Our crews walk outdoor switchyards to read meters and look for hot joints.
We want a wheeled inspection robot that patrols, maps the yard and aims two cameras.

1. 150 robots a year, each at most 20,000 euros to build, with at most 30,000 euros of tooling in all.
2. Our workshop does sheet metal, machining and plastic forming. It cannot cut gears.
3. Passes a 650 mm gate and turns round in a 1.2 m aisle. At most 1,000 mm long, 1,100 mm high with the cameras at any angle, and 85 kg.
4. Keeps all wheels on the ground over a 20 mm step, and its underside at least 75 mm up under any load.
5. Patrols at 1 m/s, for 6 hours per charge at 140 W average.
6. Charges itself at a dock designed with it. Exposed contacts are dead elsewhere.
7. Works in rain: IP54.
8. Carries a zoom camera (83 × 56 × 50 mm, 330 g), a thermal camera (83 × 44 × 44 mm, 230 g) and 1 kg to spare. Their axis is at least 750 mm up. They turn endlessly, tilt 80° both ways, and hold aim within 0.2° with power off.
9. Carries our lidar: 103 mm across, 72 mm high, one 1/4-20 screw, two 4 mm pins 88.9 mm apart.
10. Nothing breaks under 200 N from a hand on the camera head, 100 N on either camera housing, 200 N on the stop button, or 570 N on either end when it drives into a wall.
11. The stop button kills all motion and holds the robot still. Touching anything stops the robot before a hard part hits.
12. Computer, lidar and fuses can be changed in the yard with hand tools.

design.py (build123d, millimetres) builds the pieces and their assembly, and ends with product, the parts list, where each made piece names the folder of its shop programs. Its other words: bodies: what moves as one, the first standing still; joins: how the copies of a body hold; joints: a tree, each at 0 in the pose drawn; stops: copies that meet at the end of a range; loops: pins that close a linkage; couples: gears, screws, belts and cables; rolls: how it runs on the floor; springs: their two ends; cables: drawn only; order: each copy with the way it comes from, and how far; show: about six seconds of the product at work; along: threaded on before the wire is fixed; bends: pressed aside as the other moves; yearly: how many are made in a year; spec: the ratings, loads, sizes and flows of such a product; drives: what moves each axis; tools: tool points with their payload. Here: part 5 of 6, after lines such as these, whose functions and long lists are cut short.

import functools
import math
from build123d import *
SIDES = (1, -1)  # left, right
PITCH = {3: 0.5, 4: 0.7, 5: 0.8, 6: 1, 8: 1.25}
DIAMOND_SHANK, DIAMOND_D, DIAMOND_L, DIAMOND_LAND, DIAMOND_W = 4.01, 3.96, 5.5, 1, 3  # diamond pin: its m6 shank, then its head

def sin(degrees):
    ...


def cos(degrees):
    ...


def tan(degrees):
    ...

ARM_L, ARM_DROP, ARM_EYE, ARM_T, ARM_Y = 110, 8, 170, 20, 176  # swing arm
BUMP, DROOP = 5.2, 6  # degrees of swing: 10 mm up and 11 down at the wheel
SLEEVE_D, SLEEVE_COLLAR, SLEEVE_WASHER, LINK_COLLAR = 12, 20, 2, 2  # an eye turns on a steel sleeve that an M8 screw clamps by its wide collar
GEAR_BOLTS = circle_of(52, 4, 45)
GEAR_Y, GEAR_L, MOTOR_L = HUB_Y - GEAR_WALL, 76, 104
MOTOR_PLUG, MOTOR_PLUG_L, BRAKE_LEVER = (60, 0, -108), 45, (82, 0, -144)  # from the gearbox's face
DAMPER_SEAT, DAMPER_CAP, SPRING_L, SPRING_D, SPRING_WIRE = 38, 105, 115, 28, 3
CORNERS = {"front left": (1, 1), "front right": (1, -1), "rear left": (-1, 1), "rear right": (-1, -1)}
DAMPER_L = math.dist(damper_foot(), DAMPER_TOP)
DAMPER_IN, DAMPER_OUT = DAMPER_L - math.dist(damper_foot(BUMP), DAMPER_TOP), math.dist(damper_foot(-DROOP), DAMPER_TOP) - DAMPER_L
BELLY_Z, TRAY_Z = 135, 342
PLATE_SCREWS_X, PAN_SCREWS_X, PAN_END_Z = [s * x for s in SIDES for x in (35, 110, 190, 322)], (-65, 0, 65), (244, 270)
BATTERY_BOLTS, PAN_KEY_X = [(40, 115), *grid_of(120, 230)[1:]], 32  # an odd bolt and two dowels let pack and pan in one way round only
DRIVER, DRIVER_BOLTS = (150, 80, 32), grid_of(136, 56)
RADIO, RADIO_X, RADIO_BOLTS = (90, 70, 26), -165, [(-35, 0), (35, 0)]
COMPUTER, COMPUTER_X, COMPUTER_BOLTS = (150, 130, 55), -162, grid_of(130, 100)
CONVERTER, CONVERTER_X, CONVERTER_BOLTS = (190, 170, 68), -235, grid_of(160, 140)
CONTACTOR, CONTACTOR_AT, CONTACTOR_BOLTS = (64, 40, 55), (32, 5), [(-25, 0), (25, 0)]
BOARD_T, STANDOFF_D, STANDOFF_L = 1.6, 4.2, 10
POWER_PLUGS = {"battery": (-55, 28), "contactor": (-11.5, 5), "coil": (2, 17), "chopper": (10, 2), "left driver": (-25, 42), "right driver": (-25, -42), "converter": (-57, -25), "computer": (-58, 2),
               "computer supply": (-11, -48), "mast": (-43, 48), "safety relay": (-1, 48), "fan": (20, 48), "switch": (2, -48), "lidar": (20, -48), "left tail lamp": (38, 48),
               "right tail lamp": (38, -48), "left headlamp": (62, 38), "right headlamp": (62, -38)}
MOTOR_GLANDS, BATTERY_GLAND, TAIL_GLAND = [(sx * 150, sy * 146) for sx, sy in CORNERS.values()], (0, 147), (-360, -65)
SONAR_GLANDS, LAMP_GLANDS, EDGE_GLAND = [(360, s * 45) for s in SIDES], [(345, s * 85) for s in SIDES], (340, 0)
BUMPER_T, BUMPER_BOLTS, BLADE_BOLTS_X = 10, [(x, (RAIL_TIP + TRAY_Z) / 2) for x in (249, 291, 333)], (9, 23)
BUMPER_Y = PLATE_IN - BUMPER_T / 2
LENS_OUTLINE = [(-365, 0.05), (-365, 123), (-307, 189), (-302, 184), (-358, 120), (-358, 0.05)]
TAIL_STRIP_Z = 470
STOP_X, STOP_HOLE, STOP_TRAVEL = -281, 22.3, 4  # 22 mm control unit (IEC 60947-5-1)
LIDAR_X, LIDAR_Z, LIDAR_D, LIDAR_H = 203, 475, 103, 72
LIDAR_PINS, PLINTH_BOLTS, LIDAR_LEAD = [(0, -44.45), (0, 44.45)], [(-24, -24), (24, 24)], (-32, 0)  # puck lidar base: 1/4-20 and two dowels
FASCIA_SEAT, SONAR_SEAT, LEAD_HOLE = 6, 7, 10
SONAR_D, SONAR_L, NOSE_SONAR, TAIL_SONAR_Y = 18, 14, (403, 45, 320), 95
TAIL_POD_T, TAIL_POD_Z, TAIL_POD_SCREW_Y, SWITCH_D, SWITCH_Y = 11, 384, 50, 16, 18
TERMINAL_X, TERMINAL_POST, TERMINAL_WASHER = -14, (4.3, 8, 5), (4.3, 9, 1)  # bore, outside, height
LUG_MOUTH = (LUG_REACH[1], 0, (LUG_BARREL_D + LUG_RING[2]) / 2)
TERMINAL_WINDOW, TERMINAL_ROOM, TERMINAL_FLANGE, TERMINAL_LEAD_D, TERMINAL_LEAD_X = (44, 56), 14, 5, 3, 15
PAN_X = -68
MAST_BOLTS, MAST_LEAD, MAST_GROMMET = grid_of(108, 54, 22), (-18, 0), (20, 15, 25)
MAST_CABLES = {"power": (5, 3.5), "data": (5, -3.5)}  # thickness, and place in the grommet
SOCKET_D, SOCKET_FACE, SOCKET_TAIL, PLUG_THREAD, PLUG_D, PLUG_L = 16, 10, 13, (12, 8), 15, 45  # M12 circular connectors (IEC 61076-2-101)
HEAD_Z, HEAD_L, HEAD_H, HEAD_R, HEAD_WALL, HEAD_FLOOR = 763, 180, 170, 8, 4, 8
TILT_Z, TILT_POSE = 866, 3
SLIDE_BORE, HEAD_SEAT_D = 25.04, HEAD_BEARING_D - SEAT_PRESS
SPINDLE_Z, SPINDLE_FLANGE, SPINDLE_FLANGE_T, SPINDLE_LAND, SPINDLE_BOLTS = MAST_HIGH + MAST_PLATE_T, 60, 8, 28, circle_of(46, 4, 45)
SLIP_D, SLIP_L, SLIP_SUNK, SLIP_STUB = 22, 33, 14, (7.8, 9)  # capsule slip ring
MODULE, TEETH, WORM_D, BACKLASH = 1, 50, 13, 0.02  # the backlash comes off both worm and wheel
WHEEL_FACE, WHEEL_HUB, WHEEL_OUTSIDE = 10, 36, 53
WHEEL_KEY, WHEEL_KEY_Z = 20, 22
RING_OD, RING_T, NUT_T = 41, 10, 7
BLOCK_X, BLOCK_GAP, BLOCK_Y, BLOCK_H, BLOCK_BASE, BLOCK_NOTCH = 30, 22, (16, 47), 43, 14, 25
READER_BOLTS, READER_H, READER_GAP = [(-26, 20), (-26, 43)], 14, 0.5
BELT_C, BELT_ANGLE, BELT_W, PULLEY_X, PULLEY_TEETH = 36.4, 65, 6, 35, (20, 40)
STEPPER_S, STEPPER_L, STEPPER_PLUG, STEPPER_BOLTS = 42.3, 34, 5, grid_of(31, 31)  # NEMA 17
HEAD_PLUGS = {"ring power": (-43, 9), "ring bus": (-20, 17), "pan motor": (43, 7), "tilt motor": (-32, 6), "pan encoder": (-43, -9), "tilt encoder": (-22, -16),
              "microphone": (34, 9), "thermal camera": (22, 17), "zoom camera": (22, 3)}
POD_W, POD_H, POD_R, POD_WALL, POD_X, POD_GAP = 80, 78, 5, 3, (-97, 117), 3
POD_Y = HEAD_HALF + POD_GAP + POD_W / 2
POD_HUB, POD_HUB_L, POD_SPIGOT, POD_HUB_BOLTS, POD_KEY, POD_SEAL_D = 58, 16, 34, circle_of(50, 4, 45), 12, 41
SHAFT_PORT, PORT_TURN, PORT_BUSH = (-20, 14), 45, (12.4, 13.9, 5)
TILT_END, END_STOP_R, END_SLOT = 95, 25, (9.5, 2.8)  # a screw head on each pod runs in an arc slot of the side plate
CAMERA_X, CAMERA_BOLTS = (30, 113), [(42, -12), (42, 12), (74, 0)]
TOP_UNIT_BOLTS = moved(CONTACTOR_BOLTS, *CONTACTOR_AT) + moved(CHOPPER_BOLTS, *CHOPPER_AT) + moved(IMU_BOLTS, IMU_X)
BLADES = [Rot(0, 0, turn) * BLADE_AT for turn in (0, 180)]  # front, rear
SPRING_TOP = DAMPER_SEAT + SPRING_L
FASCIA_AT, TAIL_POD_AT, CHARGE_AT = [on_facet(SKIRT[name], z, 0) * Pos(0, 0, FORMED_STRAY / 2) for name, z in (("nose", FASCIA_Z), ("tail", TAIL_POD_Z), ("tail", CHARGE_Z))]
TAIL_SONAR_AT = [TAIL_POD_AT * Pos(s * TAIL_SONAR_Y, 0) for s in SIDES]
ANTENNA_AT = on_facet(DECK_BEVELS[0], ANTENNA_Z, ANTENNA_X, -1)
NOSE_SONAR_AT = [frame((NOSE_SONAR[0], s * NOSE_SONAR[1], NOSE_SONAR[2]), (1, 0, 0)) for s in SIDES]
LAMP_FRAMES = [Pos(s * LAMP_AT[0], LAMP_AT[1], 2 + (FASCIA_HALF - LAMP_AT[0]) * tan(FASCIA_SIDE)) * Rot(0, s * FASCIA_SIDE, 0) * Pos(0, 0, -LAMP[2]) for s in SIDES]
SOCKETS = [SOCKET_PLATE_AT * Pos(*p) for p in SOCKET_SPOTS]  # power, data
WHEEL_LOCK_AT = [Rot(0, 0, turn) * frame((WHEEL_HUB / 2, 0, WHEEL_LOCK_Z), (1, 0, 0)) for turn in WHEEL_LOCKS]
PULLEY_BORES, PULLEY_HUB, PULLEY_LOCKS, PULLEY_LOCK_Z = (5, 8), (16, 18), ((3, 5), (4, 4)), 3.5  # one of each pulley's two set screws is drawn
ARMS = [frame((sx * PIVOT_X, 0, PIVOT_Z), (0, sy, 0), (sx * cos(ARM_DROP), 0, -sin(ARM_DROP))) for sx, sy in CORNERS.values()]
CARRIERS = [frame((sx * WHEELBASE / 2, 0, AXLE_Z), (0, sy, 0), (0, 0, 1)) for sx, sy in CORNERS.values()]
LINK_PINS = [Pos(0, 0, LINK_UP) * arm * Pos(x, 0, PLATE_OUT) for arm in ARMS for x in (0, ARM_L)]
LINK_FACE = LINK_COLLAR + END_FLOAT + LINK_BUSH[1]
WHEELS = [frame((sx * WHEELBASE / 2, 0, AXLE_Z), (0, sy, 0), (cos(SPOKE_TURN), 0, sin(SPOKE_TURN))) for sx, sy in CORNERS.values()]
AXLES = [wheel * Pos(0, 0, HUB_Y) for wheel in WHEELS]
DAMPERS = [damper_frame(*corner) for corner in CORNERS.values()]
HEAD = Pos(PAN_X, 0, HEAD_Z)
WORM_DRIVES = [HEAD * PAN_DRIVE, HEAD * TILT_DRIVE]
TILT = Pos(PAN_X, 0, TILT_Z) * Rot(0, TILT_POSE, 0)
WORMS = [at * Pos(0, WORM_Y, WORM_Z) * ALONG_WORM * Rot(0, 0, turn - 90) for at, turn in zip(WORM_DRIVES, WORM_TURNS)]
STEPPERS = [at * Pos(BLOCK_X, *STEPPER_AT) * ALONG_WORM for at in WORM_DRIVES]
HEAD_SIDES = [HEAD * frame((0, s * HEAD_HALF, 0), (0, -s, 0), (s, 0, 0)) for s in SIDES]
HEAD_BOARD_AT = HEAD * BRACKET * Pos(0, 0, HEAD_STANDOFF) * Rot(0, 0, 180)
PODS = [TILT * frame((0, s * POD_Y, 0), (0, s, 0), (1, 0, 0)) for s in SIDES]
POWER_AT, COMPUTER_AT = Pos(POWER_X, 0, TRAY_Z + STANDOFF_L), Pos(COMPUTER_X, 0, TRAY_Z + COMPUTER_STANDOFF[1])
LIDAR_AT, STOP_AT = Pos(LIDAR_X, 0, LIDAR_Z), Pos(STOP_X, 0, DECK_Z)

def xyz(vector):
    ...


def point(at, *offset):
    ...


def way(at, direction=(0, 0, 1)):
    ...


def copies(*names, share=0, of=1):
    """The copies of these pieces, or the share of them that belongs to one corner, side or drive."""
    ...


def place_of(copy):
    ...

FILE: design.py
def thread(size, start, end, male=False, pitch=None):
    return {"male": male, "d": size, "pitch": pitch or PITCH[size], "from": xyz(start), "to": xyz(end)}


def shank(size, length):
    return [thread(size, (0, 0, 0), (0, 0, -length), True)]


def base_threads(bolts, size, depth, z=0):
    return [thread(size, (*p, z), (*p, z + depth)) for p in bolts]


def unit(name, material, finish, grams, threads=None, **more):
    return {"bought": name, "material": material, "finish": finish, "grams": grams, **({"threads": threads} if threads else {}), **more}


SHEET_ALLOY, BAR_ALLOY, SECTION_ALLOY = "aluminium 5052-H32", "aluminium 6061-T6", "aluminium 6063-T6"
BLACK, GLOSS, WHITE, ANODISED = "#1b1c1f paint", "#15181f plastic", "#e6e4dc paint", "#202124 anodised aluminium"
MADE = [
    (SHEET_ALLOY, BLACK, "Tray", "Battery pan", "Hatch"),
    (SHEET_ALLOY, "aluminium", "Bridge", "Lidar shelf", "Motor plate", "Slip ring yoke", "Board bracket"),
    (SHEET_ALLOY, WHITE, "Pod cap", "Pod bezel"),
    (BAR_ALLOY, ANODISED, "Side plate", "Swing arm", "Drive carrier", "Torque link", "Hub", "Neck", "Lidar plinth"),
    (BAR_ALLOY, BLACK, "Bumper arm", "Bumper blade", "Rear blade", "Motor guard", "Rim ring"),
    (BAR_ALLOY, "aluminium", "Mast saddle", "Mast foot", "Mast tube", "Mast top", "Socket plate", "Worm block", "Pod hub"),
    (BAR_ALLOY, WHITE, "Head side left", "Head side right", "Pod front"),
    (SECTION_ALLOY, WHITE, "Head body", "Pod tube"),
    (SECTION_ALLOY, "aluminium", "Slip ring stem"),
    ("aluminium A356", BLACK, "Rim"),
    ("alloy steel 42CrMo4", "blackened steel", "Axle"),
    ("stainless steel 303", "stainless steel", "Pivot shaft", "Link sleeve", "Damper sleeve", "Pan spindle", "Tilt shaft"),
    ("stainless steel 304", "stainless steel", "Wheel spacer", "Hub sleeve", "Pan sleeve"),
    ("spring steel", "#1b5a8c paint", "Coil spring"),
    ("copper", "nickel", "Charging strip"),
    ("acetal (POM)", "black plastic", "Charging plate"),
    ("ASA", GLOSS, "Side panel left", "Side panel right", "Nose panel", "Tail panel"),
    ("ASA", "#1c2536 plastic", "Upper shell"),
    ("ASA", "#8cc8ea plastic", "Deck", "Rear lid", "Front lid"),
    ("PA12", BLACK, "Fascia", "Tail pod"),
    ("PA12", "#39485c paint", "Lidar collar"),
    ("PA12", "grey plastic", "Lid frame", "Terminal cover"),
    ("PA12", "#2a2b2e paint", "Mast cover left", "Mast cover right"),
    ("resin", "#a3202c plastic", "Tail lens left", "Tail lens right"),
    ("rubber EPDM", "black rubber", "Pod gasket", "Window gasket", "Pod seal", "Corner guard"),
    ("foam", "black rubber", "Head gasket", "Mast boot", "Lidar seal", "Lid gasket"),  # closed-cell EPDM sponge
    ("FR4", "green plastic", "Power board", "Head board"),
]
STANDARD = {
    "CLINCH M4": ("Tray unit nut", "Leg nut", "Bracket nut"), "CLINCH M5": ("Skin nut", "Bridge nut"), "CLINCH M6": ("Tray nut",), "STANDOFF M3x10": ("Board standoff",), "STANDOFF M4x8": ("Computer standoff",),
    "STANDOFF M3x8": ("Head board post",), "INSERT M3x5": ("Lid insert",), "INSERT M4x8": ("Cover insert",), "ISO2338 4x12": ("Lidar dowel", "Battery pan dowel", "Spindle dowel", "Block dowel"), "GLAND M12": ("Gland",), "ORING 41x1.5": ("Neck O-ring",),
    "ISO4762 M3x20": ("Reader screw",), "ISO4762 M4x12": ("Terminal screw",), "ISO4762 M4x20": ("Neck screw",), "ISO4762 M4x50": ("Cover screw",), "ISO4762 M5x16": ("Spindle screw",),
    "ISO4762 M6x12": ("Bridge screw",), "ISO4762 M6x16": ("Plate screw",), "ISO4762 M6x20": ("Hub screw", "Mast screw", "Bumper screw"),
    "ISO7380 M3x6": ("Head board screw", "Stepper screw"), "ISO7380 M3x8": ("Power board screw",), "ISO7380 M3x12": ("Cap screw",), "ISO7380 M3x16": ("Bezel screw",),
    "ISO7380 M4x10": ("Hatch screw", "Computer screw", "Tray unit screw", "Unit screw", "Motor plate screw"), "ISO7380 M4x30": ("Fan screw",),
    "ISO7380 M5x10": ("Shelf screw",), "ISO7380 M5x12": ("Pan screw", "Plinth screw"), "ISO7380 M5x16": ("Fascia screw",), "ISO7380 M6x16": ("Battery screw", "Wheel bolt"),
    "ISO10642 M3x8": ("Lid screw",), "ISO10642 M4x16": ("Side screw",), "ISO10642 M5x16": ("Gearmotor screw", "Tail screw", "Rim screw"), "ISO10642 M5x20": ("Blade screw", "Guard screw"), "TAPPING 2.9x9.5": ("Tail pod screw",),
    "ISO4026 M3x5": ("Motor set screw",), "ISO4026 M3x6": ("Mesh screw",), "ISO4026 M4x4": ("Worm set screw",), "ISO4026 M5x6": ("Wheel set screw",), "ISO4026 M5x12": ("Pod set screw",), "ISO4026 M6x10": ("Pivot set screw",),
    "BEARING 6005": ("Wheel bearing outer", "Wheel bearing inner"), "BEARING 6805": ("Head bearing outer", "Head bearing inner"),
}
GEARMOTOR = "brushless servo gearmotor 48 V 200 W, 3000 rpm, planetary gearbox 40:1, with encoder, spring brake with latching hand release and angled plug, IP65"
DAMPER, LIDAR, ANTENNA = "coil-over damper 197 mm between eyes, without its spring", "16-line lidar 103 x 72, 12 V 8 W, IP67", "sprung whip antenna 2.4 GHz, 240 long, bulkhead M12"
STOP_BUTTON, STEPPER = "emergency stop button 22 mm, 30 mm head, twist release, 2 NC, low profile", "stepper motor NEMA 17, 34 long, with rear socket, 24 V 1.3 A, 0.26 N m"
SLIP_RING, WORM_BALLS = "capsule slip ring 22 x 33, without flange, 18 ways of 2 A, for Ethernet", "flanged ball bearing F698, 8 x 19 x 6"
ENCODER, TIPPED_SCREW = "read head of a magnetic absolute ring encoder, 16 bit, SPI, 5 V", "set screw with nylon tip M4 x 10, socket 2"
SHOULDER_THREAD = [thread(8, (0, 0, -2.8), (0, 0, -13), True)]
MAST_PLUGS = {"Power": "4 pins, 4 A", "Data": "12 pins, shielded"}  # neither fits the other's socket
CAMERA_THREADS = base_threads(CAMERA_BOLTS, 4, 8, POD_WALL - POD_W / 2)
CIRCLIP, BUSH_POLYMER = ("spring steel", "blackened spring steel"), ("PA6-GF30", "dark grey plastic")  # a self-lubricating bearing grade
BOUGHT = {
    "Grommet": unit("rubber grommet for a 12 mm hole, 12 x 8, 3 mm panel", "rubber", "black rubber", 1, flexible=True),
    "Mast grommet": unit("rubber grommet for a 20 mm hole, 20 x 15, 3 mm panel", "rubber", "black rubber", 2.2, flexible=True),
    "Port edging": unit("U edging for 3 mm sheet, 150 long", "rubber EPDM", "black rubber", 2, flexible=True),
    "Gland nut": unit("gland locknut M12 x 1.5, 18 across flats", "PA6", "grey plastic", 1, [thread(12, (0, 0, 0), (0, 0, 5), pitch=1.5)]),
    "Split gland": unit("split cable gland M20 x 1.5, inserts for cables of 7 to 10 mm, IP66", "PA6", "black plastic", 10, [thread(20, (0, 0, 0), (0, 0, -10), True, 1.5)]),
    "Split gland nut": unit("gland locknut M20 x 1.5, 26 across flats", "PA6", "grey plastic", 2, [thread(20, (0, 0, 0), (0, 0, 6), pitch=1.5)]),
    "Drain valve": unit("duckbill drain grommet for an 8 mm hole, 3 mm panel", "rubber EPDM", "black rubber", 0.3, flexible=True),
    "Splash lip": unit("self-adhesive rubber strip 25 x 1.5, 2300 long, mitred at the corners", "rubber EPDM", "black rubber", 100, flexible=True),
    "Crease tape": unit("self-adhesive closed-cell foam tape 3 x 3, 2400 long", "foam", "black rubber", 4, flexible=True),
    "Seam tape": unit("self-adhesive closed-cell foam tape 3 x 3, 55 long", "foam", "black rubber", 0.1, flexible=True),
    "Deck seal": unit("polyurethane adhesive sealant, bead 10 x 1.5, 2000 long", "TPU", "black rubber", 38, flexible=True),
    "Panel screw": unit("button head screw M5 x 10 with captive sealing washer 12, A2", "stainless steel 304", "stainless steel", 3.5, shank(5, 10)),
    "Shell screw": unit("button head screw M5 x 10 with captive sealing washer 12, A2 black", "stainless steel 304", "blackened steel", 3.5, shank(5, 10)),
    **{name: unit(f"button head screw M{size} x {length}, self-sealing, A2", "stainless steel 304", "stainless steel", grams, shank(size, length))  # each has an O-ring under its head
       for name, size, length, grams in (("Deck screw", 5, 10, 2.3), ("Block screw", 5, 16, 3), ("Pod screw", 4, 10, 1.3), ("Bracket screw", 4, 16, 1.8))},
    "End stop screw": unit("socket cap screw M5 x 16, self-sealing, A2", "stainless steel 304", "stainless steel", 4, shank(5, 16)),
    "Battery": unit("lithium iron phosphate battery 48 V 20 Ah, sealed case IP67, with protection board (BMS), coulomb counter, thermistor, isolated CAN port and 40 A fuse", "aluminium", "dark grey paint", 10000,
                    base_threads(BATTERY_BOLTS, 6, 15)),
    "Computer": unit("fanless computer 24 V 25 W", "aluminium", ANODISED, 1100),
    "Inertial unit": unit("inertial measurement unit 5 V 0.5 W", "aluminium", "orange paint", 60),
    "Converter": unit("potted converter 48 V to 24 V 240 W with charge controller, CAN, IP67", "aluminium", ANODISED, 2400),
    "Servo driver": unit("two-channel servo driver 48 V, 2 x 12 A peak, 1000 uF, CAN, with enable, forward-inhibit and reverse-inhibit inputs and brake outputs", "aluminium", ANODISED, 450),
    "Contactor": unit("sealed DC contactor with blow-out magnets, breaks 100 A at 72 V DC either way, coil 12 V 3 W with suppressor", "PBT-GF30 V0", "black plastic", 190),
    "Brake chopper": unit("shunt regulator for a 48 V rail, clamps at 57 V, with resistor, 250 W for 30 s, and thermal cut-out", "aluminium", ANODISED, 160),
    "Safety relay": unit("two-channel safety relay 12 V 2 W, with a stop circuit (monitored reset, contacts 24 V DC 6 A) and two separate circuits for safety edges", "PC", "yellow plastic", 170),
    "Radio": unit("wireless bridge 2.4 GHz, 24 V 6 W over Ethernet", "aluminium", "aluminium", 190),
    "Fan": unit("axial fan 60 x 60 x 25, 12 V 2 W, ribbed corners", "PBT-GF30", "black plastic", 65),
    "Deck post": unit("male-female hexagon standoff M5 x 25 + 8, 8 across flats, brass", "brass", "nickel", 11, [thread(5, (0, 0, 0), (0, 0, -8), True), thread(5, (0, 0, 25), (0, 0, 15))]),
    "Diamond pin": unit(f"dowel pin 4 m6 x 12 with a diamond head {DIAMOND_D} x {DIAMOND_L}, hardened and ground", "stainless steel 420", "ground steel", 1),
    "Side spacer": unit("shim ring 4 x 8 x 1, A2, DIN 988", "stainless steel 304", "stainless steel", 0.3),
    "Wave washer": unit("wave washer for a 37 mm bearing, 31 x 36.5 x 0.4, free height 3, 100 N at 1.2", "stainless spring steel 301", "stainless steel", 1),  # drawn as the room that it fills
    "Lidar": unit(LIDAR, "aluminium", "aluminium", 780, [thread(6.35, (0, 0, 0), (0, 0, 9), pitch=1.27)]),
    "Lidar window": unit(LIDAR, "PC", "#14305c plastic", 50),
    "Lidar screw": unit("socket cap screw 1/4-20 x 5/8", "stainless steel 304", "stainless steel", 6, [thread(6.35, (0, 0, 0), (0, 0, -16), True, 1.27)]),
    "Safety edge": unit("pressure-sensitive safety edge 30 x 14, hollow, 20 mm overtravel, 540 long, 12 V, with a lead at each end, self-adhesive", "rubber EPDM", "black rubber", 150),
    "Guard edge": unit("pressure-sensitive safety edge 30 x 14, hollow, 20 mm overtravel, 390 long, 12 V, with end resistor, self-adhesive", "rubber EPDM", "black rubber", 110),
    "Strip screw": unit("button head screw M4 x 10 with captive washer 12, A2", "stainless steel 304", "stainless steel", 2.5, shank(4, 10)),
    "Terminal post": unit("round spacer 4.3 x 8 x 5, brass, tinned", "brass", "tin", 1.5),
    "Ring lug": unit("crimp ring terminal M4, 1.5-2.5 mm2", "copper, tinned", "tin", 0.8),
    "Terminal washer": unit("conical spring washer DIN 6796 M4, 4.3 x 9 x 1, stainless, free height 1.3", "stainless spring steel 301", "stainless steel", 0.4),  # drawn pressed flat
    **{f"{name} socket": unit(f"circular connector M12 A, {kind}, panel, rear mount, with lead", "brass, nickel plated", "nickel", 20,
                              [thread(SOCKET_D, (0, 0, 0), (0, 0, SOCKET_FACE), True, 1.5), thread(PLUG_THREAD[0], (0, 0, 1), (0, 0, SOCKET_FACE), pitch=1)]) for name, kind in MAST_PLUGS.items()},
    **{f"{name} plug": unit(f"moulded cable plug M12 A, {kind}, straight, IP67", "PA6", "black plastic", 12, [thread(PLUG_THREAD[0], (0, 0, 0), (0, 0, -PLUG_THREAD[1]), True, 1)])
       for name, kind in MAST_PLUGS.items()},
    "Socket nut": unit("panel nut M16 x 1.5, 19 across flats", "brass", "nickel", 2.8, [thread(SOCKET_D, (0, 0, 0), (0, 0, 3), pitch=1.5)]),
    "Pivot bush": unit("flanged polymer plain bearing 20 x 23 x 11.5, flange 30", *BUSH_POLYMER, 2.4),
    "Carrier bush": unit("flanged polymer plain bearing 90 x 95 x 10, flange 100", *BUSH_POLYMER, 12),

    "Link bush": unit("flanged polymer plain bearing 12 x 14 x 9, flange 20", *BUSH_POLYMER, 0.8),
    "Thrust washer": unit("thrust washer 20 x 30 x 1.5, stainless, hardened and ground", "stainless steel 420", "ground steel", 4.6),
    "Pivot shim": unit("shim ring 20 x 28 x 0.5, A2, DIN 988", "stainless steel 304", "stainless steel", 1.2),
    "Pivot circlip": unit("shaft circlip DIN 471 20 x 1.2, groove 19 x 1.3", *CIRCLIP, 1.3, flexible=True),
    "Axle circlip": unit("shaft circlip DIN 471 25 x 1.2, groove 23.9 x 1.3", *CIRCLIP, 1.8, flexible=True),
    "Worm circlip": unit("shaft circlip DIN 471 8 x 0.8, groove 7.6 x 0.9", *CIRCLIP, 0.2, flexible=True),
    "Hub circlip": unit("bore circlip DIN 472 47 x 1.75, groove 49.5 x 1.85", *CIRCLIP, 6.5, flexible=True),
    "Neck circlip": unit("bore circlip DIN 472 37 x 1.5, groove 39 x 1.6", *CIRCLIP, 3.7, flexible=True),
    "Hub seal": unit("rotary shaft seal 30 x 47 x 7, type AS, nbr", "rubber", "black rubber", 16),
    "Neck seal": unit("rotary shaft seal 28 x 37 x 6, type A, nbr", "rubber", "black rubber", 6),
    "Tilt seal": unit("rotary shaft seal 25 x 35 x 5, type A, nbr", "rubber", "black rubber", 5),
    "Gearmotor": unit(GEARMOTOR, "aluminium", BLACK, 2500, base_threads(GEAR_BOLTS, 5, -12)),
    "Gearmotor shaft": unit(GEARMOTOR, "alloy steel 42CrMo4", "ground steel", 100),
    "Tyre": unit("foam-filled tyre 290 x 70, 203 mm bead seat, 90 kg", "rubber", "#28282a rubber", 1300),
    "Damper body": unit(DAMPER, "aluminium", ANODISED, 120),
    "Damper rod": unit(DAMPER, "steel C45", "chrome", 40, [thread(6, (0, 0, SPRING_TOP - 3), (0, 0, SPRING_TOP + 7), True)]),
    "Damper eye": unit("damper eye M6 with spring seat, bushed, bore 12", "aluminium", ANODISED, 25, [thread(6, (0, 0, SPRING_TOP - 3), (0, 0, SPRING_TOP + 9))]),
    "Lower damper pin": unit("shoulder screw 10 x 50, M8, ISO 7379, 12.9", "alloy steel 12.9", "blackened steel", 45, SHOULDER_THREAD),
    **{name: unit(f"socket cap screw M8 x {length} with captive washer 17, A2", "stainless steel 304", "stainless steel", grams, shank(8, length - SLEEVE_WASHER))
       for name, length, grams in (("Upper damper pin", 40, 23), ("Link screw", 25, 17))},
    "Bump stop": unit("polyurethane bump stop 8 x 18 x 36, 80 Shore A", "TPU", "black rubber", 9),
    "Headlamp": unit("LED lamp module 24 x 58, 12 V 2 W, IP67", "PC", "#dfe3e6 plastic", 9),
    "Tail lamp": unit("red LED strip 100 x 10, 12 V 0.5 W, self-adhesive", "silicone", "red plastic", 4),
    "Ultrasonic sensor": unit("ultrasonic sensor 18 mm, 5 V 0.2 W, IP67", "PC", "black plastic", 8),
    "Power switch": unit("latching push switch 16 mm, long thread, 48 V 2 A, IP67", "stainless steel 304", "stainless steel", 16, [thread(SWITCH_D, (0, 0, 0), (0, 0, -20), True, 1)]),
    "Reset button": unit("momentary push switch 16 mm, long thread, 48 V 2 A, IP67", "stainless steel 304", "stainless steel", 16, [thread(SWITCH_D, (0, 0, 0), (0, 0, -20), True, 1)]),
    "Switch nut": unit("panel nut M16 x 1, 19 across flats", "brass", "nickel", 3, [thread(SWITCH_D, (0, 0, 0), (0, 0, 3), pitch=1)]),
    "Vent mesh": unit("breathable vent mesh 112 x 40, self-adhesive, IP55", "stainless steel 304", "#d8dade paint", 6),
    "Stop button": unit(STOP_BUTTON, "PA6", "#d9d4cc plastic", 34, [thread(22, (0, 0, -0.5), (0, 0, -14), True, 1.5)]),
    "Stop button head": unit(STOP_BUTTON, "PA6", "red plastic", 9),
    "Stop button nut": unit("fixing ring M22 x 1.5, 29 x 6", "PA6", "grey plastic", 3, [thread(22, (0, 0, 0), (0, 0, 6), pitch=1.5)]),
    "Antenna base": unit(ANTENNA, "brass", "chrome", 70, [thread(12, (0, 0, 0), (0, 0, -14), True, 1)]),
    "Antenna whip": unit(ANTENNA, "stainless steel 304", "black paint", 12),
    "Antenna nut": unit("panel nut M12 x 1, 16 across flats", "brass", "nickel", 3, [thread(12, (0, 0, 0), (0, 0, 4), pitch=1)]),
    "Slip ring stator": unit(SLIP_RING, "PA6", "black plastic", 22),
    "Slip ring rotor": unit(SLIP_RING, "PA6", "black plastic", 8),
    "Slip ring set screw": unit(TIPPED_SCREW, "steel, 45H", "black steel", 0.61, [thread(4, (0, 0, 1), (0, 0, 10), True)]),
    "Nylon tip": unit(TIPPED_SCREW, "pa66", "white nylon", 0.007),
    "Lock nut": unit("bearing lock nut KM5, M25 x 1.5", "steel C45", "blackened steel", 28, [thread(25, (0, 0, 0), (0, 0, NUT_T), pitch=1.5)]),
    "Microphone": unit("microphone 10 mm, 5 V, IP67", "aluminium", ANODISED, 3),
    # Worm and wheel come from a gear maker as a matched pair, with shaft ends and bore finished to order.
    "Worm": unit("worm shaft, module 1, one start, right hand, pitch diameter 13, hardened to 58 HRC, flanks ground to Ra 0.4", "case-hardening steel 16MnCr5", "ground steel", 56),
    "Worm wheel": unit("throated worm wheel, module 1, 50 teeth, right hand, CuSn12, bore 25 with keyway", "phosphor bronze", "bronze", 225,
                       [thread(5, at.position, point(at, 0, 0, (SLIDE_BORE - WHEEL_HUB) / 2)) for at in WHEEL_LOCK_AT]),
    "Worm bearing outer": unit(WORM_BALLS, "bearing steel 100Cr6", "ground steel", 6),
    "Worm bearing inner": unit(WORM_BALLS, "bearing steel 100Cr6", "ground steel", 2.4),
    "Worm shim": unit("shim ring 8 x 14 x 0.2, steel, DIN 988", "spring steel", "steel", 0.2),
    "Stepper": unit(STEPPER, "laminated steel", "black paint", 216, base_threads(STEPPER_BOLTS, 3, -4.5)),
    "Stepper shaft": unit(STEPPER, "stainless steel 303", "ground steel", 4),
    **{name: unit(f"timing pulley GT2, {teeth} teeth, 6 mm belt, bore {bore}", BAR_ALLOY, "aluminium", grams, [thread(lock, (bore / 2, 0, PULLEY_LOCK_Z), (hub / 2, 0, PULLEY_LOCK_Z))])
       for name, teeth, bore, hub, (lock, _), grams in zip(("Motor pulley", "Worm pulley"), PULLEY_TEETH, PULLEY_BORES, PULLEY_HUB, PULLEY_LOCKS, (6, 15))},
    "Belt": unit("timing belt round-tooth 2 mm, 6 wide, endless, 134 long, 67 teeth", "rubber", "black rubber", 1, flexible=True),
    "Wheel key": unit(f"parallel key DIN6885 A 5 x 5 x {WHEEL_KEY}, steel C45", "steel C45", "steel", 3.7),
    "Cable bush": unit(f"nylon sleeve {PORT_BUSH[1]} x {PORT_BUSH[0]} x {PORT_BUSH[2]}", "PA6", "black plastic", 0.2),
    "Pod key": unit(f"parallel key DIN6885 A 5 x 5 x {POD_KEY}, steel C45", "steel C45", "steel", 2.1),
    "Encoder ring": unit("magnetic code ring 25 x 41 x 10, on a steel hub", "stainless steel 430", "dark grey paint", 55),
    "Encoder reader": unit(ENCODER, "PC", "black plastic", 8),
    "Thermal camera": unit("thermal camera core 640 x 512 with 25 mm lens, 12 V 2 W", "aluminium", ANODISED, 230, CAMERA_THREADS),
    "Zoom camera": unit("block camera, 30 x zoom, 12 V 5 W", "aluminium", ANODISED, 330, CAMERA_THREADS),
    "Germanium window": unit("germanium window 56 x 3, coated", "germanium", "#3a3348 plastic", 39),
    "Glass window": unit("tempered glass window 56 x 3", "glass", "clear", 18),
}
PIECES = {**{name: {"folder": name.lower().replace(" ", "_"), "material": material, "finish": finish} for material, finish, *names in MADE for name in names},
          **{name: {"bought": size} for size, names in STANDARD.items() for name in names}, **BOUGHT}
for bright in ("Wheel bolt", "Side screw", "Bezel screw", "Cap screw", "Tail screw"):
    PIECES[bright]["finish"] = "stainless steel"
PIECES["Lid screw"]["finish"] = "#8cc8ea paint"

ARM_PIECES = ("Swing arm", "Pivot bush", "Carrier bush", "Lower damper pin")
CARRIER_PIECES = ("Drive carrier", "Gearmotor", "Gearmotor screw", "Hub", "Hub screw", "Hub circlip", "Wheel bearing outer", "Hub seal")
WHEEL_PIECES = ("Gearmotor shaft", "Wheel bearing inner", "Hub sleeve", "Axle", "Axle circlip", "Rim", "Tyre", "Rim ring", "Rim screw", "Wheel bolt")
HEAD_PIECES = ("Neck", "Neck O-ring", "Neck screw", "Neck circlip", "Neck seal", "Head bearing outer", "Tilt seal", "Head body", "Microphone", "Head side left", "Head side right", "Head gasket", "Side screw", "Head board",
               "Side spacer", "Wave washer", "Board bracket", "Bracket nut", "Bracket screw", "Block dowel", "Mesh screw",
               "Head board post", "Head board screw", "Worm block", "Block screw", "Worm bearing outer", "Motor plate", "Motor plate screw", "Stepper", "Stepper screw", "Belt", "Encoder reader",
               "Reader screw", "Slip ring rotor", "Slip ring stem", "Slip ring yoke")
POD_PIECES = ("Tilt shaft", "Cable bush", "Pod key", "Pod seal", "Pod tube", "Pod hub", "Pod screw", "Pod set screw", "Thermal camera", "Zoom camera", "Pod gasket", "Pod front", "Window gasket", "Germanium window", "Glass window",
              "Pod bezel", "Bezel screw", "Pod cap", "Cap screw", "Wheel set screw", "End stop screw")
BODIES = {"frame": ["Tray-1"], "head": copies(*HEAD_PIECES), "stop button": ["Stop button head-1"],
          "pods": copies(*POD_PIECES) + copies("Worm wheel", "Wheel spacer", "Wheel key", "Encoder ring", "Head bearing inner", share=1, of=2)}
TILT_RANGE = [-TILT_END - TILT_POSE, TILT_END - TILT_POSE]  # from stop to stop; the controller keeps 5 degrees off each
JOINTS = [{"name": "pan", "type": "hinge", "on": "frame", "moves": "head", "at": point(HEAD), "axis": [0, 0, 1]},
          {"name": "tilt", "type": "hinge", "on": "head", "moves": "pods", "at": point(TILT), "axis": [0, 1, 0], "range": TILT_RANGE},
          {"name": "stop button", "type": "slide", "on": "frame", "moves": "stop button", "at": point(STOP_AT), "axis": [0, 0, -1], "range": [0, STOP_TRAVEL], "holds_by": ["Stop button head-1", "Stop button-1"]}]
STOPS = [{"joint": "tilt", "at": end, "between": ["End stop screw-1", "Head side left-1"]} for end in TILT_RANGE]
DRIVES, COUPLES, LOOPS, SPRINGS = [], [], [], []

for k, (corner, (sx, sy)) in enumerate(CORNERS.items()):
    arm, carrier, link, wheel, damper, rod = [f"{corner} {part}" for part in ("arm", "carrier", "link", "wheel", "damper", "rod")]
    n, strut, mine = k + 1, DAMPERS[k], {"share": k, "of": 4}
    BODIES |= {arm: copies(*ARM_PIECES, **mine), carrier: [*copies(*CARRIER_PIECES, **mine), f"Link sleeve-{2 * n}", f"Link screw-{2 * n}"], link: copies("Torque link", "Link bush", **mine),
               wheel: copies(*WHEEL_PIECES, **mine), damper: copies("Damper body", "Coil spring", **mine), rod: copies("Damper rod", "Damper eye", "Bump stop", **mine)}
    JOINTS += [{"name": arm, "type": "hinge", "on": "frame", "moves": arm, "at": point(ARMS[k], 0, 0, ARM_Y), "axis": [0, -sx, 0], "range": [-DROOP, BUMP]},
               {"name": carrier, "type": "hinge", "on": arm, "moves": carrier, "at": point(CARRIERS[k], 0, 0, ARM_Y), "axis": [0, 1, 0]},
               {"name": link, "type": "hinge", "on": carrier, "moves": link, "at": point(LINK_PINS[2 * k + 1], 0, 0, LINK_FACE), "axis": [0, 1, 0]},
               {"name": wheel, "type": "hinge", "on": carrier, "moves": wheel, "at": point(AXLES[k]), "axis": [0, 1, 0]},
               {"name": damper, "type": "hinge", "on": arm, "moves": damper, "at": point(strut), "axis": [0, 1, 0]},
               {"name": rod, "type": "slide", "on": damper, "moves": rod, "at": point(strut), "axis": way(strut), "range": [-DAMPER_IN - 0.05, DAMPER_OUT + 0.05]}]
    LOOPS += [{"between": [rod, "frame"], "at": point(strut, 0, 0, DAMPER_L), "axis": [0, 1, 0]}, {"between": [link, "frame"], "at": point(LINK_PINS[2 * k], 0, 0, LINK_FACE), "axis": [0, 1, 0]}]
    STOPS += [{"joint": arm, "at": end, "between": [f"Damper rod-{n}", f"Damper body-{n}"]} for end in (-DROOP, BUMP)]
    SPRINGS.append({"copy": f"Coil spring-{n}", "from": [damper, point(strut, 0, 0, DAMPER_SEAT)], "to": [rod, point(strut, 0, 0, SPRING_TOP)]})
    DRIVES.append({"joint": wheel, "by": [f"Gearmotor-{n}", f"Gearmotor shaft-{n}"], "rated": 23, "peak": 46, "speed": 450, "brake": True})  # 0.64 N m x 40 x 0.9

for k, (axis, rated, peak, speed) in enumerate((("pan", 3, 6, 35), ("tilt", 4.5, 8, 12))):
    worm, motor, n = f"{axis} worm", f"{axis} motor", k + 1
    BODIES |= {worm: copies("Worm", "Worm bearing inner", "Worm shim", "Worm circlip", "Worm pulley", "Worm set screw", share=k, of=2),
               motor: copies("Stepper shaft", "Motor pulley", "Motor set screw", share=k, of=2)}
    JOINTS += [{"name": name, "type": "hinge", "on": "head", "moves": name, "at": point(at), "axis": way(at)} for name, at in ((worm, WORMS[k]), (motor, STEPPERS[k]))]
    COUPLES += [{"follows": worm, "drive": axis, "ratio": -TEETH, "between": [f"Worm-{n}", f"Worm wheel-{n}"]},
                {"follows": motor, "drive": worm, "between": [f"Motor pulley-{n}", f"Worm pulley-{n}"], "belt": f"Belt-{n}"}]
    DRIVES.append({"joint": axis, "by": [f"Stepper-{n}", f"Stepper shaft-{n}"], "rated": rated, "peak": peak, "speed": speed})


def joined(name, others, how):
    """Each copy of a piece with its share of the others."""
    mine, others = copies(name), copies(*others) if isinstance(others, tuple) else others
    return [[copy, others[k * len(others) // len(mine)], how] for k, copy in enumerate(mine)]


# Every screw and nut of the running gear, bumper, mast and head is set with medium thread-locker, which also seals the threads that pass through a wall.
JOINS = [
    *[join for name in ("Skin nut", "Tray nut", "Tray unit nut", "Board standoff", "Computer standoff") for join in joined(name, ("Tray",), "press")],  # clinched
    *joined("Bridge nut", ("Bridge",), "press"), *joined("Leg nut", ("Bridge",), "press"),  # clinched
    *joined("Bracket nut", ("Board bracket",), "press"), *joined("Head board post", ("Board bracket",), "press"),  # clinched
    *joined("Cover insert", ("Mast cover right",), "press"), *joined("Lid insert", ("Lid frame",), "press"),  # knurled and set with heat
    *joined("Pivot bush", ("Swing arm",), "press"), *joined("Carrier bush", ("Swing arm",), "press"), *joined("Link bush", ("Torque link",), "press"), *joined("Bump stop", ("Damper rod",), "press"),
    *joined("Hub seal", ("Hub",), "press"), *joined("Neck seal", ("Neck",), "press"),  # these come oversize and are drawn as fitted
    *joined("Tilt seal", ("Head side left", "Head side right"), "press"),  # as are these
    *joined("Battery pan dowel", ("Side plate",), "press"), *joined("Spindle dowel", ("Mast top",), "press"), *joined("Block dowel", ("Head body", "Head side left"), "press"),
    *joined("Lidar dowel", ("Lidar plinth",), "press"), *joined("Diamond pin", ("Lidar plinth", "Mast top"), "press"),
    *joined("Wheel bearing outer", ("Hub",), "press"), *joined("Wheel bearing inner", ("Axle",), "press"), *joined("Head bearing inner", ("Pan spindle", "Tilt shaft"), "press"),
    ["Head bearing outer-1", "Neck-1", "press"], ["Head bearing outer-2", "Neck-1", "press"], ["Head bearing outer-3", "Head side left-1", "press"],
    *joined("Worm bearing outer", ("Worm block",), "press"), *joined("Worm bearing inner", ("Worm",), "press"),
    *joined("Tyre", ("Rim",), "press"),  # tight on its bed, and clamped between the flanges
    *joined("Grommet", ("Lidar shelf",), "snap"), *joined("Mast grommet", ("Bridge",), "snap"), *joined("Port edging", ("Bridge",), "snap"), *joined("Drain valve", ("Tray",), "snap"),
    *joined("Mast foot", ("Mast tube",), "weld"), *joined("Mast top", ("Mast tube",), "weld"), *joined("Socket plate", ("Mast tube",), "weld"),  # TIG fillets, in a jig
    *joined("Safety edge", ("Bumper blade", "Rear blade"), "glue"), *joined("Guard edge", ("Motor guard",), "glue"), *joined("Splash lip", ("Tray",), "glue"), *joined("Vent mesh", ("Upper shell",), "glue"),  # by their adhesive backs
    *joined("Crease tape", ("Upper shell",), "glue"), *joined("Seam tape", ("Nose panel", "Tail panel"), "glue"), *joined("Tail lamp", ("Tail lens left", "Tail lens right"), "glue"),
    *joined("Headlamp", ("Fascia",), "glue"), *joined("Ultrasonic sensor", ("Fascia", "Tail pod"), "glue"), *joined("Microphone", ("Head body",), "glue"),  # bedded in polyurethane sealant
    *joined("Tail pod", ("Tail panel",), "glue"), *joined("Tail lens left", ("Deck",), "glue"), *joined("Tail lens right", ("Deck",), "glue"),
    *joined("Lid frame", ("Deck",), "glue"), *joined("Lidar collar", ("Front lid",), "glue"), *joined("Terminal cover", ("Tail panel",), "glue"),
    *[["Deck seal-1", copy, "glue"] for copy in copies("Upper shell", "Deck", "Tail lens left", "Tail lens right")], ["Tail lens left-1", "Tail lens right-1", "glue"],
    *joined("Mast boot", ("Mast cover left", "Mast cover right"), "glue"), *joined("Lidar seal", ("Lidar plinth",), "glue"), *joined("Pod seal", ("Pod tube",), "glue"),  # contact adhesive
    *joined("Corner guard", ("Nose panel",), "glue"),
    *joined("Slip ring stem", ("Slip ring rotor",), "glue"), *joined("Encoder ring", ("Pan spindle", "Tilt shaft"), "glue"), ["Cable bush-1", "Tilt shaft-1", "glue"],  # epoxy
]


# ---- Order of assembly
ABOVE, BELOW, LEFT, RIGHT, AHEAD, BEHIND = (0, 0, 1), (0, 0, -1), (0, 1, 0), (0, -1, 0), (1, 0, 0), (-1, 0, 0)


def put(names, direction=None, travel=60, **more):
    step = {"put": [names] if isinstance(names, str) else names, **more}
    return [step | {"from": xyz(direction), "travel": travel} if direction else step]


def along_axes(names, travel=30, sense=1):
    """Copies that come in along their own axes: one step for each direction."""
    steps = {}
    for copy in [names] if isinstance(names, str) else names:
        steps.setdefault(tuple(way(place_of(copy), (0, 0, sense))), []).append(copy)
    return [step for direction, group in steps.items() for step in put(group, direction, travel)]


def screws(*names, **share):
    return [step for name in names for step in along_axes(copies(name, **share))]


def group(name, steps, direction=None, travel=60, **more):
    return [{"group": name, "steps": steps}, *put("@" + name, direction, travel, **more)]


def bearing(kind, number, direction, travel=40):
    return put([f"{kind} bearing outer-{number}", f"{kind} bearing inner-{number}"], direction, travel)


def corner_steps(k):
    (sx, sy), n, mine = list(CORNERS.values())[k], k + 1, {"share": k, "of": 4}
    out, inward = (0, sy, 0), (0, -sy, 0)
    hub = [*put(f"Hub-{n}"), *put(copies("Hub circlip", **mine), out), *bearing("Wheel", 2 * n - 1, inward), *put(f"Hub sleeve-{n}", out), *bearing("Wheel", 2 * n, out), *put(f"Hub seal-{n}", out),
           *put(f"Axle-{n}", out, 80), *put(f"Axle circlip-{n}", inward)]
    drive = [*put(f"Drive carrier-{n}"), *put(copies("Gearmotor", "Gearmotor shaft", **mine), inward), *screws("Gearmotor screw", **mine)]
    arm = [*put(f"Swing arm-{n}"), *screws("Pivot bush", "Carrier bush", **mine), *group(f"drive {n}", drive, inward), *group(f"hub {n}", hub, out), *screws("Hub screw", **mine)]
    link = [*put(f"Torque link-{n}"), *screws("Link bush", **mine), *put(copies("Link sleeve", **mine), inward)]
    strut = [*put(copies("Damper body", "Damper rod", **mine)), *along_axes(f"Bump stop-{n}", 50), *along_axes(f"Coil spring-{n}", 140), *along_axes(f"Damper eye-{n}"), *put(f"Damper sleeve-{n}", out)]
    return [*group(f"corner {n}", arm, out, 260), *screws("Thrust washer", "Pivot shim", "Pivot circlip", **mine), *group(f"link {n}", link, out), *screws("Link screw", **mine),
            *group(f"damper {n}", strut, (sx, 0, 0), 220), *put(f"Lower damper pin-{n}", path=[[0, -66 * sy, 0], [80 * sx, 0, -80]]),
            *put(f"Upper damper pin-{n}", path=[[0, -50 * sy, 0], [0, 0, -80], [200 * sx, 0, 0]])]


def pan_end_screws(k):
    """They come in through the wheel arch, over the torque link."""
    (sx, sy), first = list(CORNERS.values())[k], 2 * len(PAN_SCREWS_X) + k * len(PAN_END_Z)
    return put(copies("Pan screw")[first:first + len(PAN_END_Z)], path=[[25 * sx, 0, 0], [0, 0, 10], [0, 150 * sy, 0]])


def bumper_screws(k):
    sx, sy = list(CORNERS.values())[k]
    return put(copies("Bumper screw", share=k, of=4), path=[[0, -50 * sy, 0], [0, 0, -80], [200 * sx, 0, 0]])


def wheel_steps(k):
    n, out, inward = k + 1, way(WHEELS[k]), way(WHEELS[k], BELOW)
    return group(f"wheel {n}", [*put(f"Rim-{n}"), *put(f"Tyre-{n}", inward, 70), *put(f"Rim ring-{n}", inward), *screws("Rim screw", share=k, of=4)], out, 70)


def worm_steps(k):
    n, mine, ahead, back = k + 1, {"share": k, "of": 2}, way(WORM_DRIVES[k], AHEAD), way(WORM_DRIVES[k], BEHIND)
    return [*put(f"Worm block-{n}"), *screws("Mesh screw", **mine), *bearing("Worm", 2 * n, back), *put(f"Worm-{n}", ahead, 90), *bearing("Worm", 2 * n - 1, ahead), *screws("Worm shim", "Worm circlip", **mine)]


def motor_steps(k):
    n, mine, ahead, back = k + 1, {"share": k, "of": 2}, way(WORM_DRIVES[k], AHEAD), way(WORM_DRIVES[k], BEHIND)
    return [*put(f"Motor plate-{n}", ahead), *screws("Motor plate screw", **mine), *put(copies("Stepper", "Stepper shaft", **mine), back), *screws("Stepper screw", **mine),
            *put(copies("Motor pulley", "Worm pulley", **mine), ahead), *screws("Motor set screw", "Worm set screw", **mine),
            *put(f"Belt-{n}", in_place="wound")]  # the endless belt is looped over both pulleys and slides on with them


def pod_steps(k):
    n, out, ahead = k + 1, way(PODS[k]), way(TILT, AHEAD)
    camera, window = (("Thermal camera-1", "Germanium window-1"), ("Zoom camera-1", "Glass window-1"))[k]
    hub_screws, camera_screws = [copies("Pod screw", share=k, of=2)[part] for part in (slice(len(POD_HUB_BOLTS)), slice(len(POD_HUB_BOLTS), None))]
    pod = [*put(f"Pod tube-{n}"), *put(f"Pod hub-{n}", path=[xyz(Vector(out) * 5), xyz(Vector(ahead) * -140)]), *along_axes([*hub_screws, f"End stop screw-{n}"]), *put(camera, ahead, 100), *along_axes(camera_screws)]
    front = [*put(f"Pod front-{n}"), *put(f"Window gasket-{n}", ahead), *put(window, ahead), *put(f"Pod bezel-{n}", ahead)]
    return [*put(f"Pod seal-{n}", out), *put(f"Pod key-{n}", ahead), *group(f"pod {n}", pod, out), *along_axes(f"Pod set screw-{n}"), *put(f"Pod gasket-{2 * n - 1}", ahead), *group(f"pod front {n}", front, ahead),
            *screws("Bezel screw", share=k, of=2), *put(f"Pod gasket-{2 * n}", way(TILT, BEHIND)), *along_axes(f"Pod cap-{n}"), *screws("Cap screw", share=k, of=2)]


def side_steps(k):
    inside = way(HEAD_SIDES[k])
    return [*put(copies("Head side left", "Head side right")[k]), *put(f"Head gasket-{k + 1}", inside), *screws("Side spacer", share=k, of=2)]


NECK_STEPS = [*put("Neck-1"), *put(copies("Neck circlip"), ABOVE), *bearing("Head", 1, BELOW), *put("Pan sleeve-1", ABOVE), *bearing("Head", 2, ABOVE), *put("Neck seal-1", BELOW), *put("Neck O-ring-1", ABOVE)]
TILT_STEPS = [*put("Tilt shaft-1"), *screws("Cable bush"), *put("Encoder ring-2", LEFT, 90), *put("Wheel key-2", way(TILT, AHEAD)), *put("Worm wheel-2", LEFT, 80), *put("Wheel spacer-2", LEFT),
              *screws("Wheel set screw"), *bearing("Head", 4, RIGHT, 60)]
LEFT_STEPS = [*side_steps(0), *bearing("Head", 3, RIGHT), *group("tilt shaft", TILT_STEPS, RIGHT, 130), *put("Tilt seal-1", LEFT),  # the seal passes the keyway on a fitting sleeve
              *group("tilt drive", worm_steps(1), BEHIND), *screws("Block dowel", "Block screw", share=1, of=2),  # a worm enters the throat from the side; the dowels follow from outside
              *motor_steps(1), *put("Encoder reader-2", RIGHT), *screws("Reader screw", share=1, of=2)]
RIGHT_STEPS = [*side_steps(1), *put("Tilt seal-2", LEFT), *screws("Wave washer")]
BOARD_STEPS = [*put("Board bracket-1"), *screws("Bracket nut"), *put(copies("Head board post"), LEFT), *put("Head board-1", RIGHT), *screws("Head board screw")]
HEAD_STEPS = [
    *put("Head body-1"), *put("Microphone-1", BELOW), *group("neck", NECK_STEPS, BELOW), *screws("Neck screw"), *put("Pan spindle-1", BELOW, 120),
    *put("Wheel spacer-1", path=[[0, 0, 55], [0, 100, 0]]), *put("Wheel key-1", RIGHT, 70), *put("Worm wheel-1", path=[[0, 0, 55], [0, 100, 0]]),
    *put("Encoder ring-1", path=[[0, 0, 25], [0, 100, 0]]), *put("Lock nut-1", path=[[0, 0, 15], [0, 100, 0]]),
    *group("pan drive", worm_steps(0) + motor_steps(0), path=[[12, 0, 0], [0, 130, 0]]), *screws("Block dowel", "Block screw", share=0, of=2), *put("Encoder reader-1", LEFT),
    *group("slip ring", [*put(copies("Slip ring stator", "Slip ring rotor")), *put("Slip ring stem-1", ABOVE)], BELOW, 130), *along_axes(copies("Slip ring set screw", "Nylon tip")),
    *put("Slip ring yoke-1", path=[[0, 0, 8], [0, 100, 0]]), *screws("Reader screw", share=0, of=2),
    *group("left side", LEFT_STEPS, LEFT, 170), *screws("Side screw", share=0, of=2), *group("head board", BOARD_STEPS, RIGHT), *screws("Bracket screw"),
    *group("right side", RIGHT_STEPS, RIGHT), *screws("Side screw", share=1, of=2), *pod_steps(0), *pod_steps(1)]
BUMPER_STEPS = [[*put(blade), *put(f"Safety edge-{k + 1}", out), *put(copies("Bumper arm", share=k, of=2), way(BLADES[k], BEHIND)), *screws("Blade screw", share=k, of=2)]
                for k, (blade, out) in enumerate((("Bumper blade-1", AHEAD), ("Rear blade-1", BEHIND)))]
BRIDGE_STEPS = [*put("Bridge-1"), *screws("Bridge nut", "Leg nut", "Port edging"), *put("Mast grommet-1", ABOVE), *put("Mast saddle-1", BELOW, 130), *screws("Deck post")]
LIDAR_STEPS = [*put("Lidar shelf-1"), *put("Grommet-1", ABOVE),
               *group("plinth", [*put("Lidar plinth-1"), *along_axes(["Lidar dowel-1", "Diamond pin-1"]), *screws("Lidar seal"), *put(copies("Lidar", "Lidar window"), ABOVE), *screws("Lidar screw")], ABOVE), *screws("Plinth screw")]
NOSE_STEPS = [*put("Fascia-1"), *screws("Headlamp"), *screws("Ultrasonic sensor", share=0, of=2)]
TAIL_STEPS = [*put("Tail panel-1"), *screws("Tail pod", "Tail pod screw", "Power switch", "Reset button", "Switch nut"), *screws("Ultrasonic sensor", share=1, of=2), *put(copies("Seam tape", share=1, of=2), AHEAD),
              *screws("Terminal cover")]
CHARGE_STEPS = [*put("Charging plate-1"), *screws("Charging strip", "Strip screw", "Terminal post", "Ring lug", "Terminal washer", "Terminal screw")]
MAST_STEPS = [*put("Mast tube-1"), *put("Mast foot-1", BELOW), *put("Mast top-1", ABOVE), *put("Socket plate-1", BEHIND), *along_axes(["Spindle dowel-1", "Diamond pin-2"]),
              *along_axes(copies("Power socket", "Data socket"), sense=-1), *screws("Socket nut")]
DECK_STEPS = [*put("Deck-1"), *put(copies("Lid frame"), BELOW), *screws("Lid insert"),
              *put("Tail lens left-1", BELOW), *put("Tail lens right-1", BELOW), *put(copies("Tail lamp"), BELOW), *put(copies("Stop button", "Stop button head"), ABOVE), *screws("Stop button nut"),
              *put(copies("Antenna base", "Antenna whip"), way(ANTENNA_AT)), *screws("Antenna nut")]
HOOD_STEPS = [*put("Upper shell-1"), *screws("Vent mesh"), *put("Crease tape-1", BELOW), *put("Deck seal-1", ABOVE), *group("deck", DECK_STEPS, ABOVE, 120)]
ORDER = [
    *put("Tray-1"), *screws("Skin nut", "Tray nut", "Tray unit nut"), *put(copies("Board standoff", "Computer standoff"), BELOW), *screws("Gland", "Gland nut", "Split gland", "Split gland nut", "Drain valve"),
    *put("Splash lip-1", ABOVE, 110), *put(copies("Contactor", "Brake chopper", "Inertial unit"), ABOVE), *along_axes(copies("Tray unit screw")[:len(TOP_UNIT_BOLTS)], 80),
    *put(copies("Side plate"), BELOW), *screws("Plate screw", "Battery pan dowel"), *put(copies("Pivot shaft"), LEFT, 400), *screws("Pivot set screw"), *[step for k in range(4) for step in corner_steps(k)],
    *group("bumper", BUMPER_STEPS[0], AHEAD, 200), *[step for k in (0, 1) for step in bumper_screws(k)],
    *group("bridge", BRIDGE_STEPS, ABOVE, 120), *screws("Bridge screw", "Servo driver", "Safety relay", "Radio", "Unit screw", "Fan"), *along_axes(copies("Fan screw"), 40),
    *put(copies("Computer", "Power board"), ABOVE, 130), *along_axes(copies("Computer screw"), 70), *screws("Power board screw"),
    *put("Converter-1", (-cos(18), 0, -sin(18)), 350, turn={"at": [CONVERTER_X + CONVERTER[0] / 2, 0, TRAY_Z], "axis": xyz(RIGHT), "angle": 18}),  # in aslant, over the rear motors, before the rear bumper closes the way
    *along_axes(copies("Tray unit screw")[len(TOP_UNIT_BOLTS):], 80),
    *group("rear bumper", BUMPER_STEPS[1], BEHIND, 200), *[step for k in (2, 3) for step in bumper_screws(k)],
    *put(copies("Motor guard"), BELOW), *screws("Guard screw"), *put("Guard edge-1", AHEAD), *put("Guard edge-2", BEHIND),
    *group("lidar", LIDAR_STEPS, ABOVE), *screws("Shelf screw"),
    *group("nose", [*put("Nose panel-1"), *put(copies("Seam tape", share=0, of=2), BEHIND), *screws("Corner guard")], AHEAD, 90), *group("fascia", NOSE_STEPS, way(FASCIA_AT)), *screws("Fascia screw"),
    *group("tail", TAIL_STEPS, BEHIND, 90), *group("charging plate", CHARGE_STEPS, way(CHARGE_AT)), *screws("Tail screw"),
    *put("Side panel left-1", LEFT), *put("Side panel right-1", RIGHT), *screws("Panel screw"),
    *group("mast", MAST_STEPS, ABOVE), *screws("Mast screw"),  # its two leads are plugged into board and computer while these lie open
    *group("hood", HOOD_STEPS, path=[[0, 0, 40], [-14, 0, 20], [0, 0, 45], [-41, 0, 100], [0, 0, 130]]), *screws("Shell screw", "Deck screw"),  # down the rake of the mast
    *group("head", HEAD_STEPS, ABOVE), *screws("Spindle screw"), *along_axes(copies("Power plug", "Data plug"), 15),  # the plugs pass the hole in the mast's top one after the other
    *group("right cover", [*put("Mast cover right-1"), *screws("Cover insert"), *put("Mast boot-2", BELOW)], RIGHT),
    *group("left cover", [*put("Mast cover left-1"), *put("Mast boot-1", BELOW)], LEFT), *along_axes(copies("Cover screw"), 60),
    *put(copies("Lid gasket"), ABOVE, 20), *put("Rear lid-1", ABOVE, 20), *group("front lid", [*put("Front lid-1"), *put("Lidar collar-1", ABOVE)], ABOVE, 90), *screws("Lid screw"),
    *group("battery", [*put("Battery pan-1"), *put("Battery-1", ABOVE, 210), *screws("Battery screw")], BELOW, 220), *along_axes(copies("Pan screw")[:2 * len(PAN_SCREWS_X)]),
    *[step for k in range(4) for step in pan_end_screws(k)], *screws("Hatch", "Hatch screw"),
    *[step for k in range(4) for step in wheel_steps(k)], *screws("Wheel bolt")]


# ---- Cables
def cable(d, *corners):
    """A cable runs straight between its corners and rounds each. A body's name stands before the corners that it carries."""
    body, points = "frame", []
    for corner in corners:
        if isinstance(corner, str):
            body = corner
        else:
            points.append((body, Vector(corner)))
    runs = [(b - a).normalized() for (_, a), (_, b) in zip(points, points[1:])]
    through = [[points[0][0], xyz(points[0][1]), xyz(runs[0])]]
    for (body, corner), before, after in zip(points[1:], runs, runs[1:]):
        reach = 3.3 * d * tan(before.get_angle(after) / 2)
        through += [[body, xyz(corner - before * reach), xyz(before)], [body, xyz(corner + after * reach), xyz(after)]]
    return {"d": d, "finish": "black rubber", "through": [*through, [points[-1][0], xyz(points[-1][1]), xyz(runs[-1])]]}


def to_power(name, z, lane=None):
    """The last corners of a cable that comes along a lane inside the bridge, at height z, and drops into its plug on the power board."""
    x, y, top = point(POWER_AT, *POWER_PLUGS[name], BOARD_T)
    return [*([(x, lane, z)] if lane else []), (x, y, z), (x, y, top)]


def in_head(*corners):
    return [point(HEAD, *corner) for corner in corners]


def to_head(name, *corners):
    """The last corners (x, z) of a lead that runs between the head board and the right side plate, and into its plug."""
    x, top, z = point(HEAD.inverse() * HEAD_BOARD_AT, *HEAD_PLUGS[name], BOARD_T)
    return in_head(*[(u, top - 12, v) for u, v in (*corners, (x, z))], (x, top, z))


def on_axis(at, *heights):
    return [point(at, 0, 0, z) for z in heights]


def from_slip_ring(x):
    return in_head((x, 0, SPINDLE_Z + SLIP_SUNK + SLIP_STUB[1] - HEAD_Z), (x, 0, 82))


def up_mast(name, z):
    """The last corners of a cable that rises through grommet and boot to its socket."""
    x, socket = MAST_LEAD[0] + MAST_CABLES[name][1], SOCKETS[list(MAST_CABLES).index(name)]
    return [(x, 0, z), (x, 0, 503), *on_axis(socket, -SOCKET_TAIL - 10, -SOCKET_TAIL)]


def head_lead(socket, d, place):
    """From its plug to the slip ring."""
    foot = SPINDLE_Z + SLIP_SUNK - SLIP_L
    return cable(d, *on_axis(socket, SOCKET_FACE + PLUG_L, SOCKET_FACE + PLUG_L + 30), (PAN_X, place, foot - 12), (PAN_X, place, foot))


def side_cables(s, side):
    k = SIDES.index(s)
    sonar, lamp, sink = NOSE_SONAR_AT[k], FASCIA_AT * LAMP_FRAMES[k], s * COMPUTER[1] / 2
    return [cable(8, *to_power(f"{side} driver", 420)[::-1], (104, s * 76, 420), (104, s * 122, 420), (DRIVER[0] / 2, s * 122, 420)),
            cable(4, (-93, sink, 392), (-93, s * 112, 392), (-DRIVER[0] / 2, s * 112, 392)),
            cable(3.5, *on_axis(sonar, SONAR_SEAT - SONAR_L), (*SONAR_GLANDS[k], NOSE_SONAR[2]), (*SONAR_GLANDS[k], 380), (300, s * 86, 368), (-110, s * 86, 368), (-110, sink, 368)),
            cable(3.5, *on_axis(lamp, 0, -37), (*LAMP_GLANDS[k], 315), (*LAMP_GLANDS[k], 392), *to_power(f"{side} headlamp", 392)),
            cable(3, *on_axis(TAIL_SONAR_AT[1 - k], TAIL_POD_T - SONAR_L, -40), (-320, s * 42, 392), (COMPUTER_REAR, s * 42, 392)),
            cable(2.5, (LENS_OUTLINE[-1][0] + 3, s * 60, TAIL_STRIP_Z), (-332, s * 60, TAIL_STRIP_Z), (-316, s * 66, 445), (-250, s * 74, 445), *to_power(f"{side} tail lamp", 445, s * 74))]


def motor_cable(k):
    (corner, (sx, sy)), (x, y) = list(CORNERS.items())[k], MOTOR_GLANDS[k]
    plug = on_axis(CARRIERS[k] * Pos(0, 0, GEAR_Y) * Pos(MOTOR_PLUG), MOTOR_PLUG_L, MOTOR_PLUG_L + 26)
    return cable(7, f"{corner} carrier", *plug, "frame", (sx * 136, y, 195), (x, y, 290), (x, y, 391), (sx * 118, sy * 140, 391), (sx * 100, sy * 122, 391), (sx * DRIVER[0] / 2, sy * 122, 391))

def charging_lead(lug):
    """It slides through the cover, so that the plate can be drawn off the tail with its lugs on."""
    bend, free = [point(lug, TERMINAL_LEAD_X - TERMINAL_X, 0, z) for z in (LUG_MOUTH[2], 45)]
    return cable(TERMINAL_LEAD_D, point(lug, *LUG_MOUTH), bend, free, (CONVERTER_REAR - 12, 25, free[2]), (CONVERTER_REAR, 25, free[2]))


def camera_cable(k, name):
    """It is laid in the shaft beforehand, and plugged into its camera through the open back of the pod."""
    s = SIDES[k]
    y = SHAFT_PORT[0] + 2 * s
    inside = [point(TILT, *p) for p in ((CAMERA_X[0], s * POD_Y, -2), (-2, s * POD_Y, -2), (-2, y, -2), (24, y, 24))]
    return cable(3, "pods", *inside, "head", *in_head((10, y - 14, 150 + 4 * s)), *to_head(name, (-15, 130 + 4 * s)))


COMPUTER_REAR, COMPUTER_FRONT, UNIT_REAR, UNIT_FRONT = COMPUTER_X - COMPUTER[0] / 2, COMPUTER_X + COMPUTER[0] / 2, RADIO_X - RADIO[0] / 2, RADIO_X + RADIO[0] / 2
LIDAR_OUT, READER_Z = LIDAR_X + LIDAR_LEAD[0], BLOCK_H + READER_H / 2
CONTACTOR_FRONT, CONVERTER_REAR, GUARD_LEAD_Y = CONTACTOR_AT[0] + CONTACTOR[0] / 2, CONVERTER_X - CONVERTER[0] / 2, BUMPER_Y - BUMPER_T
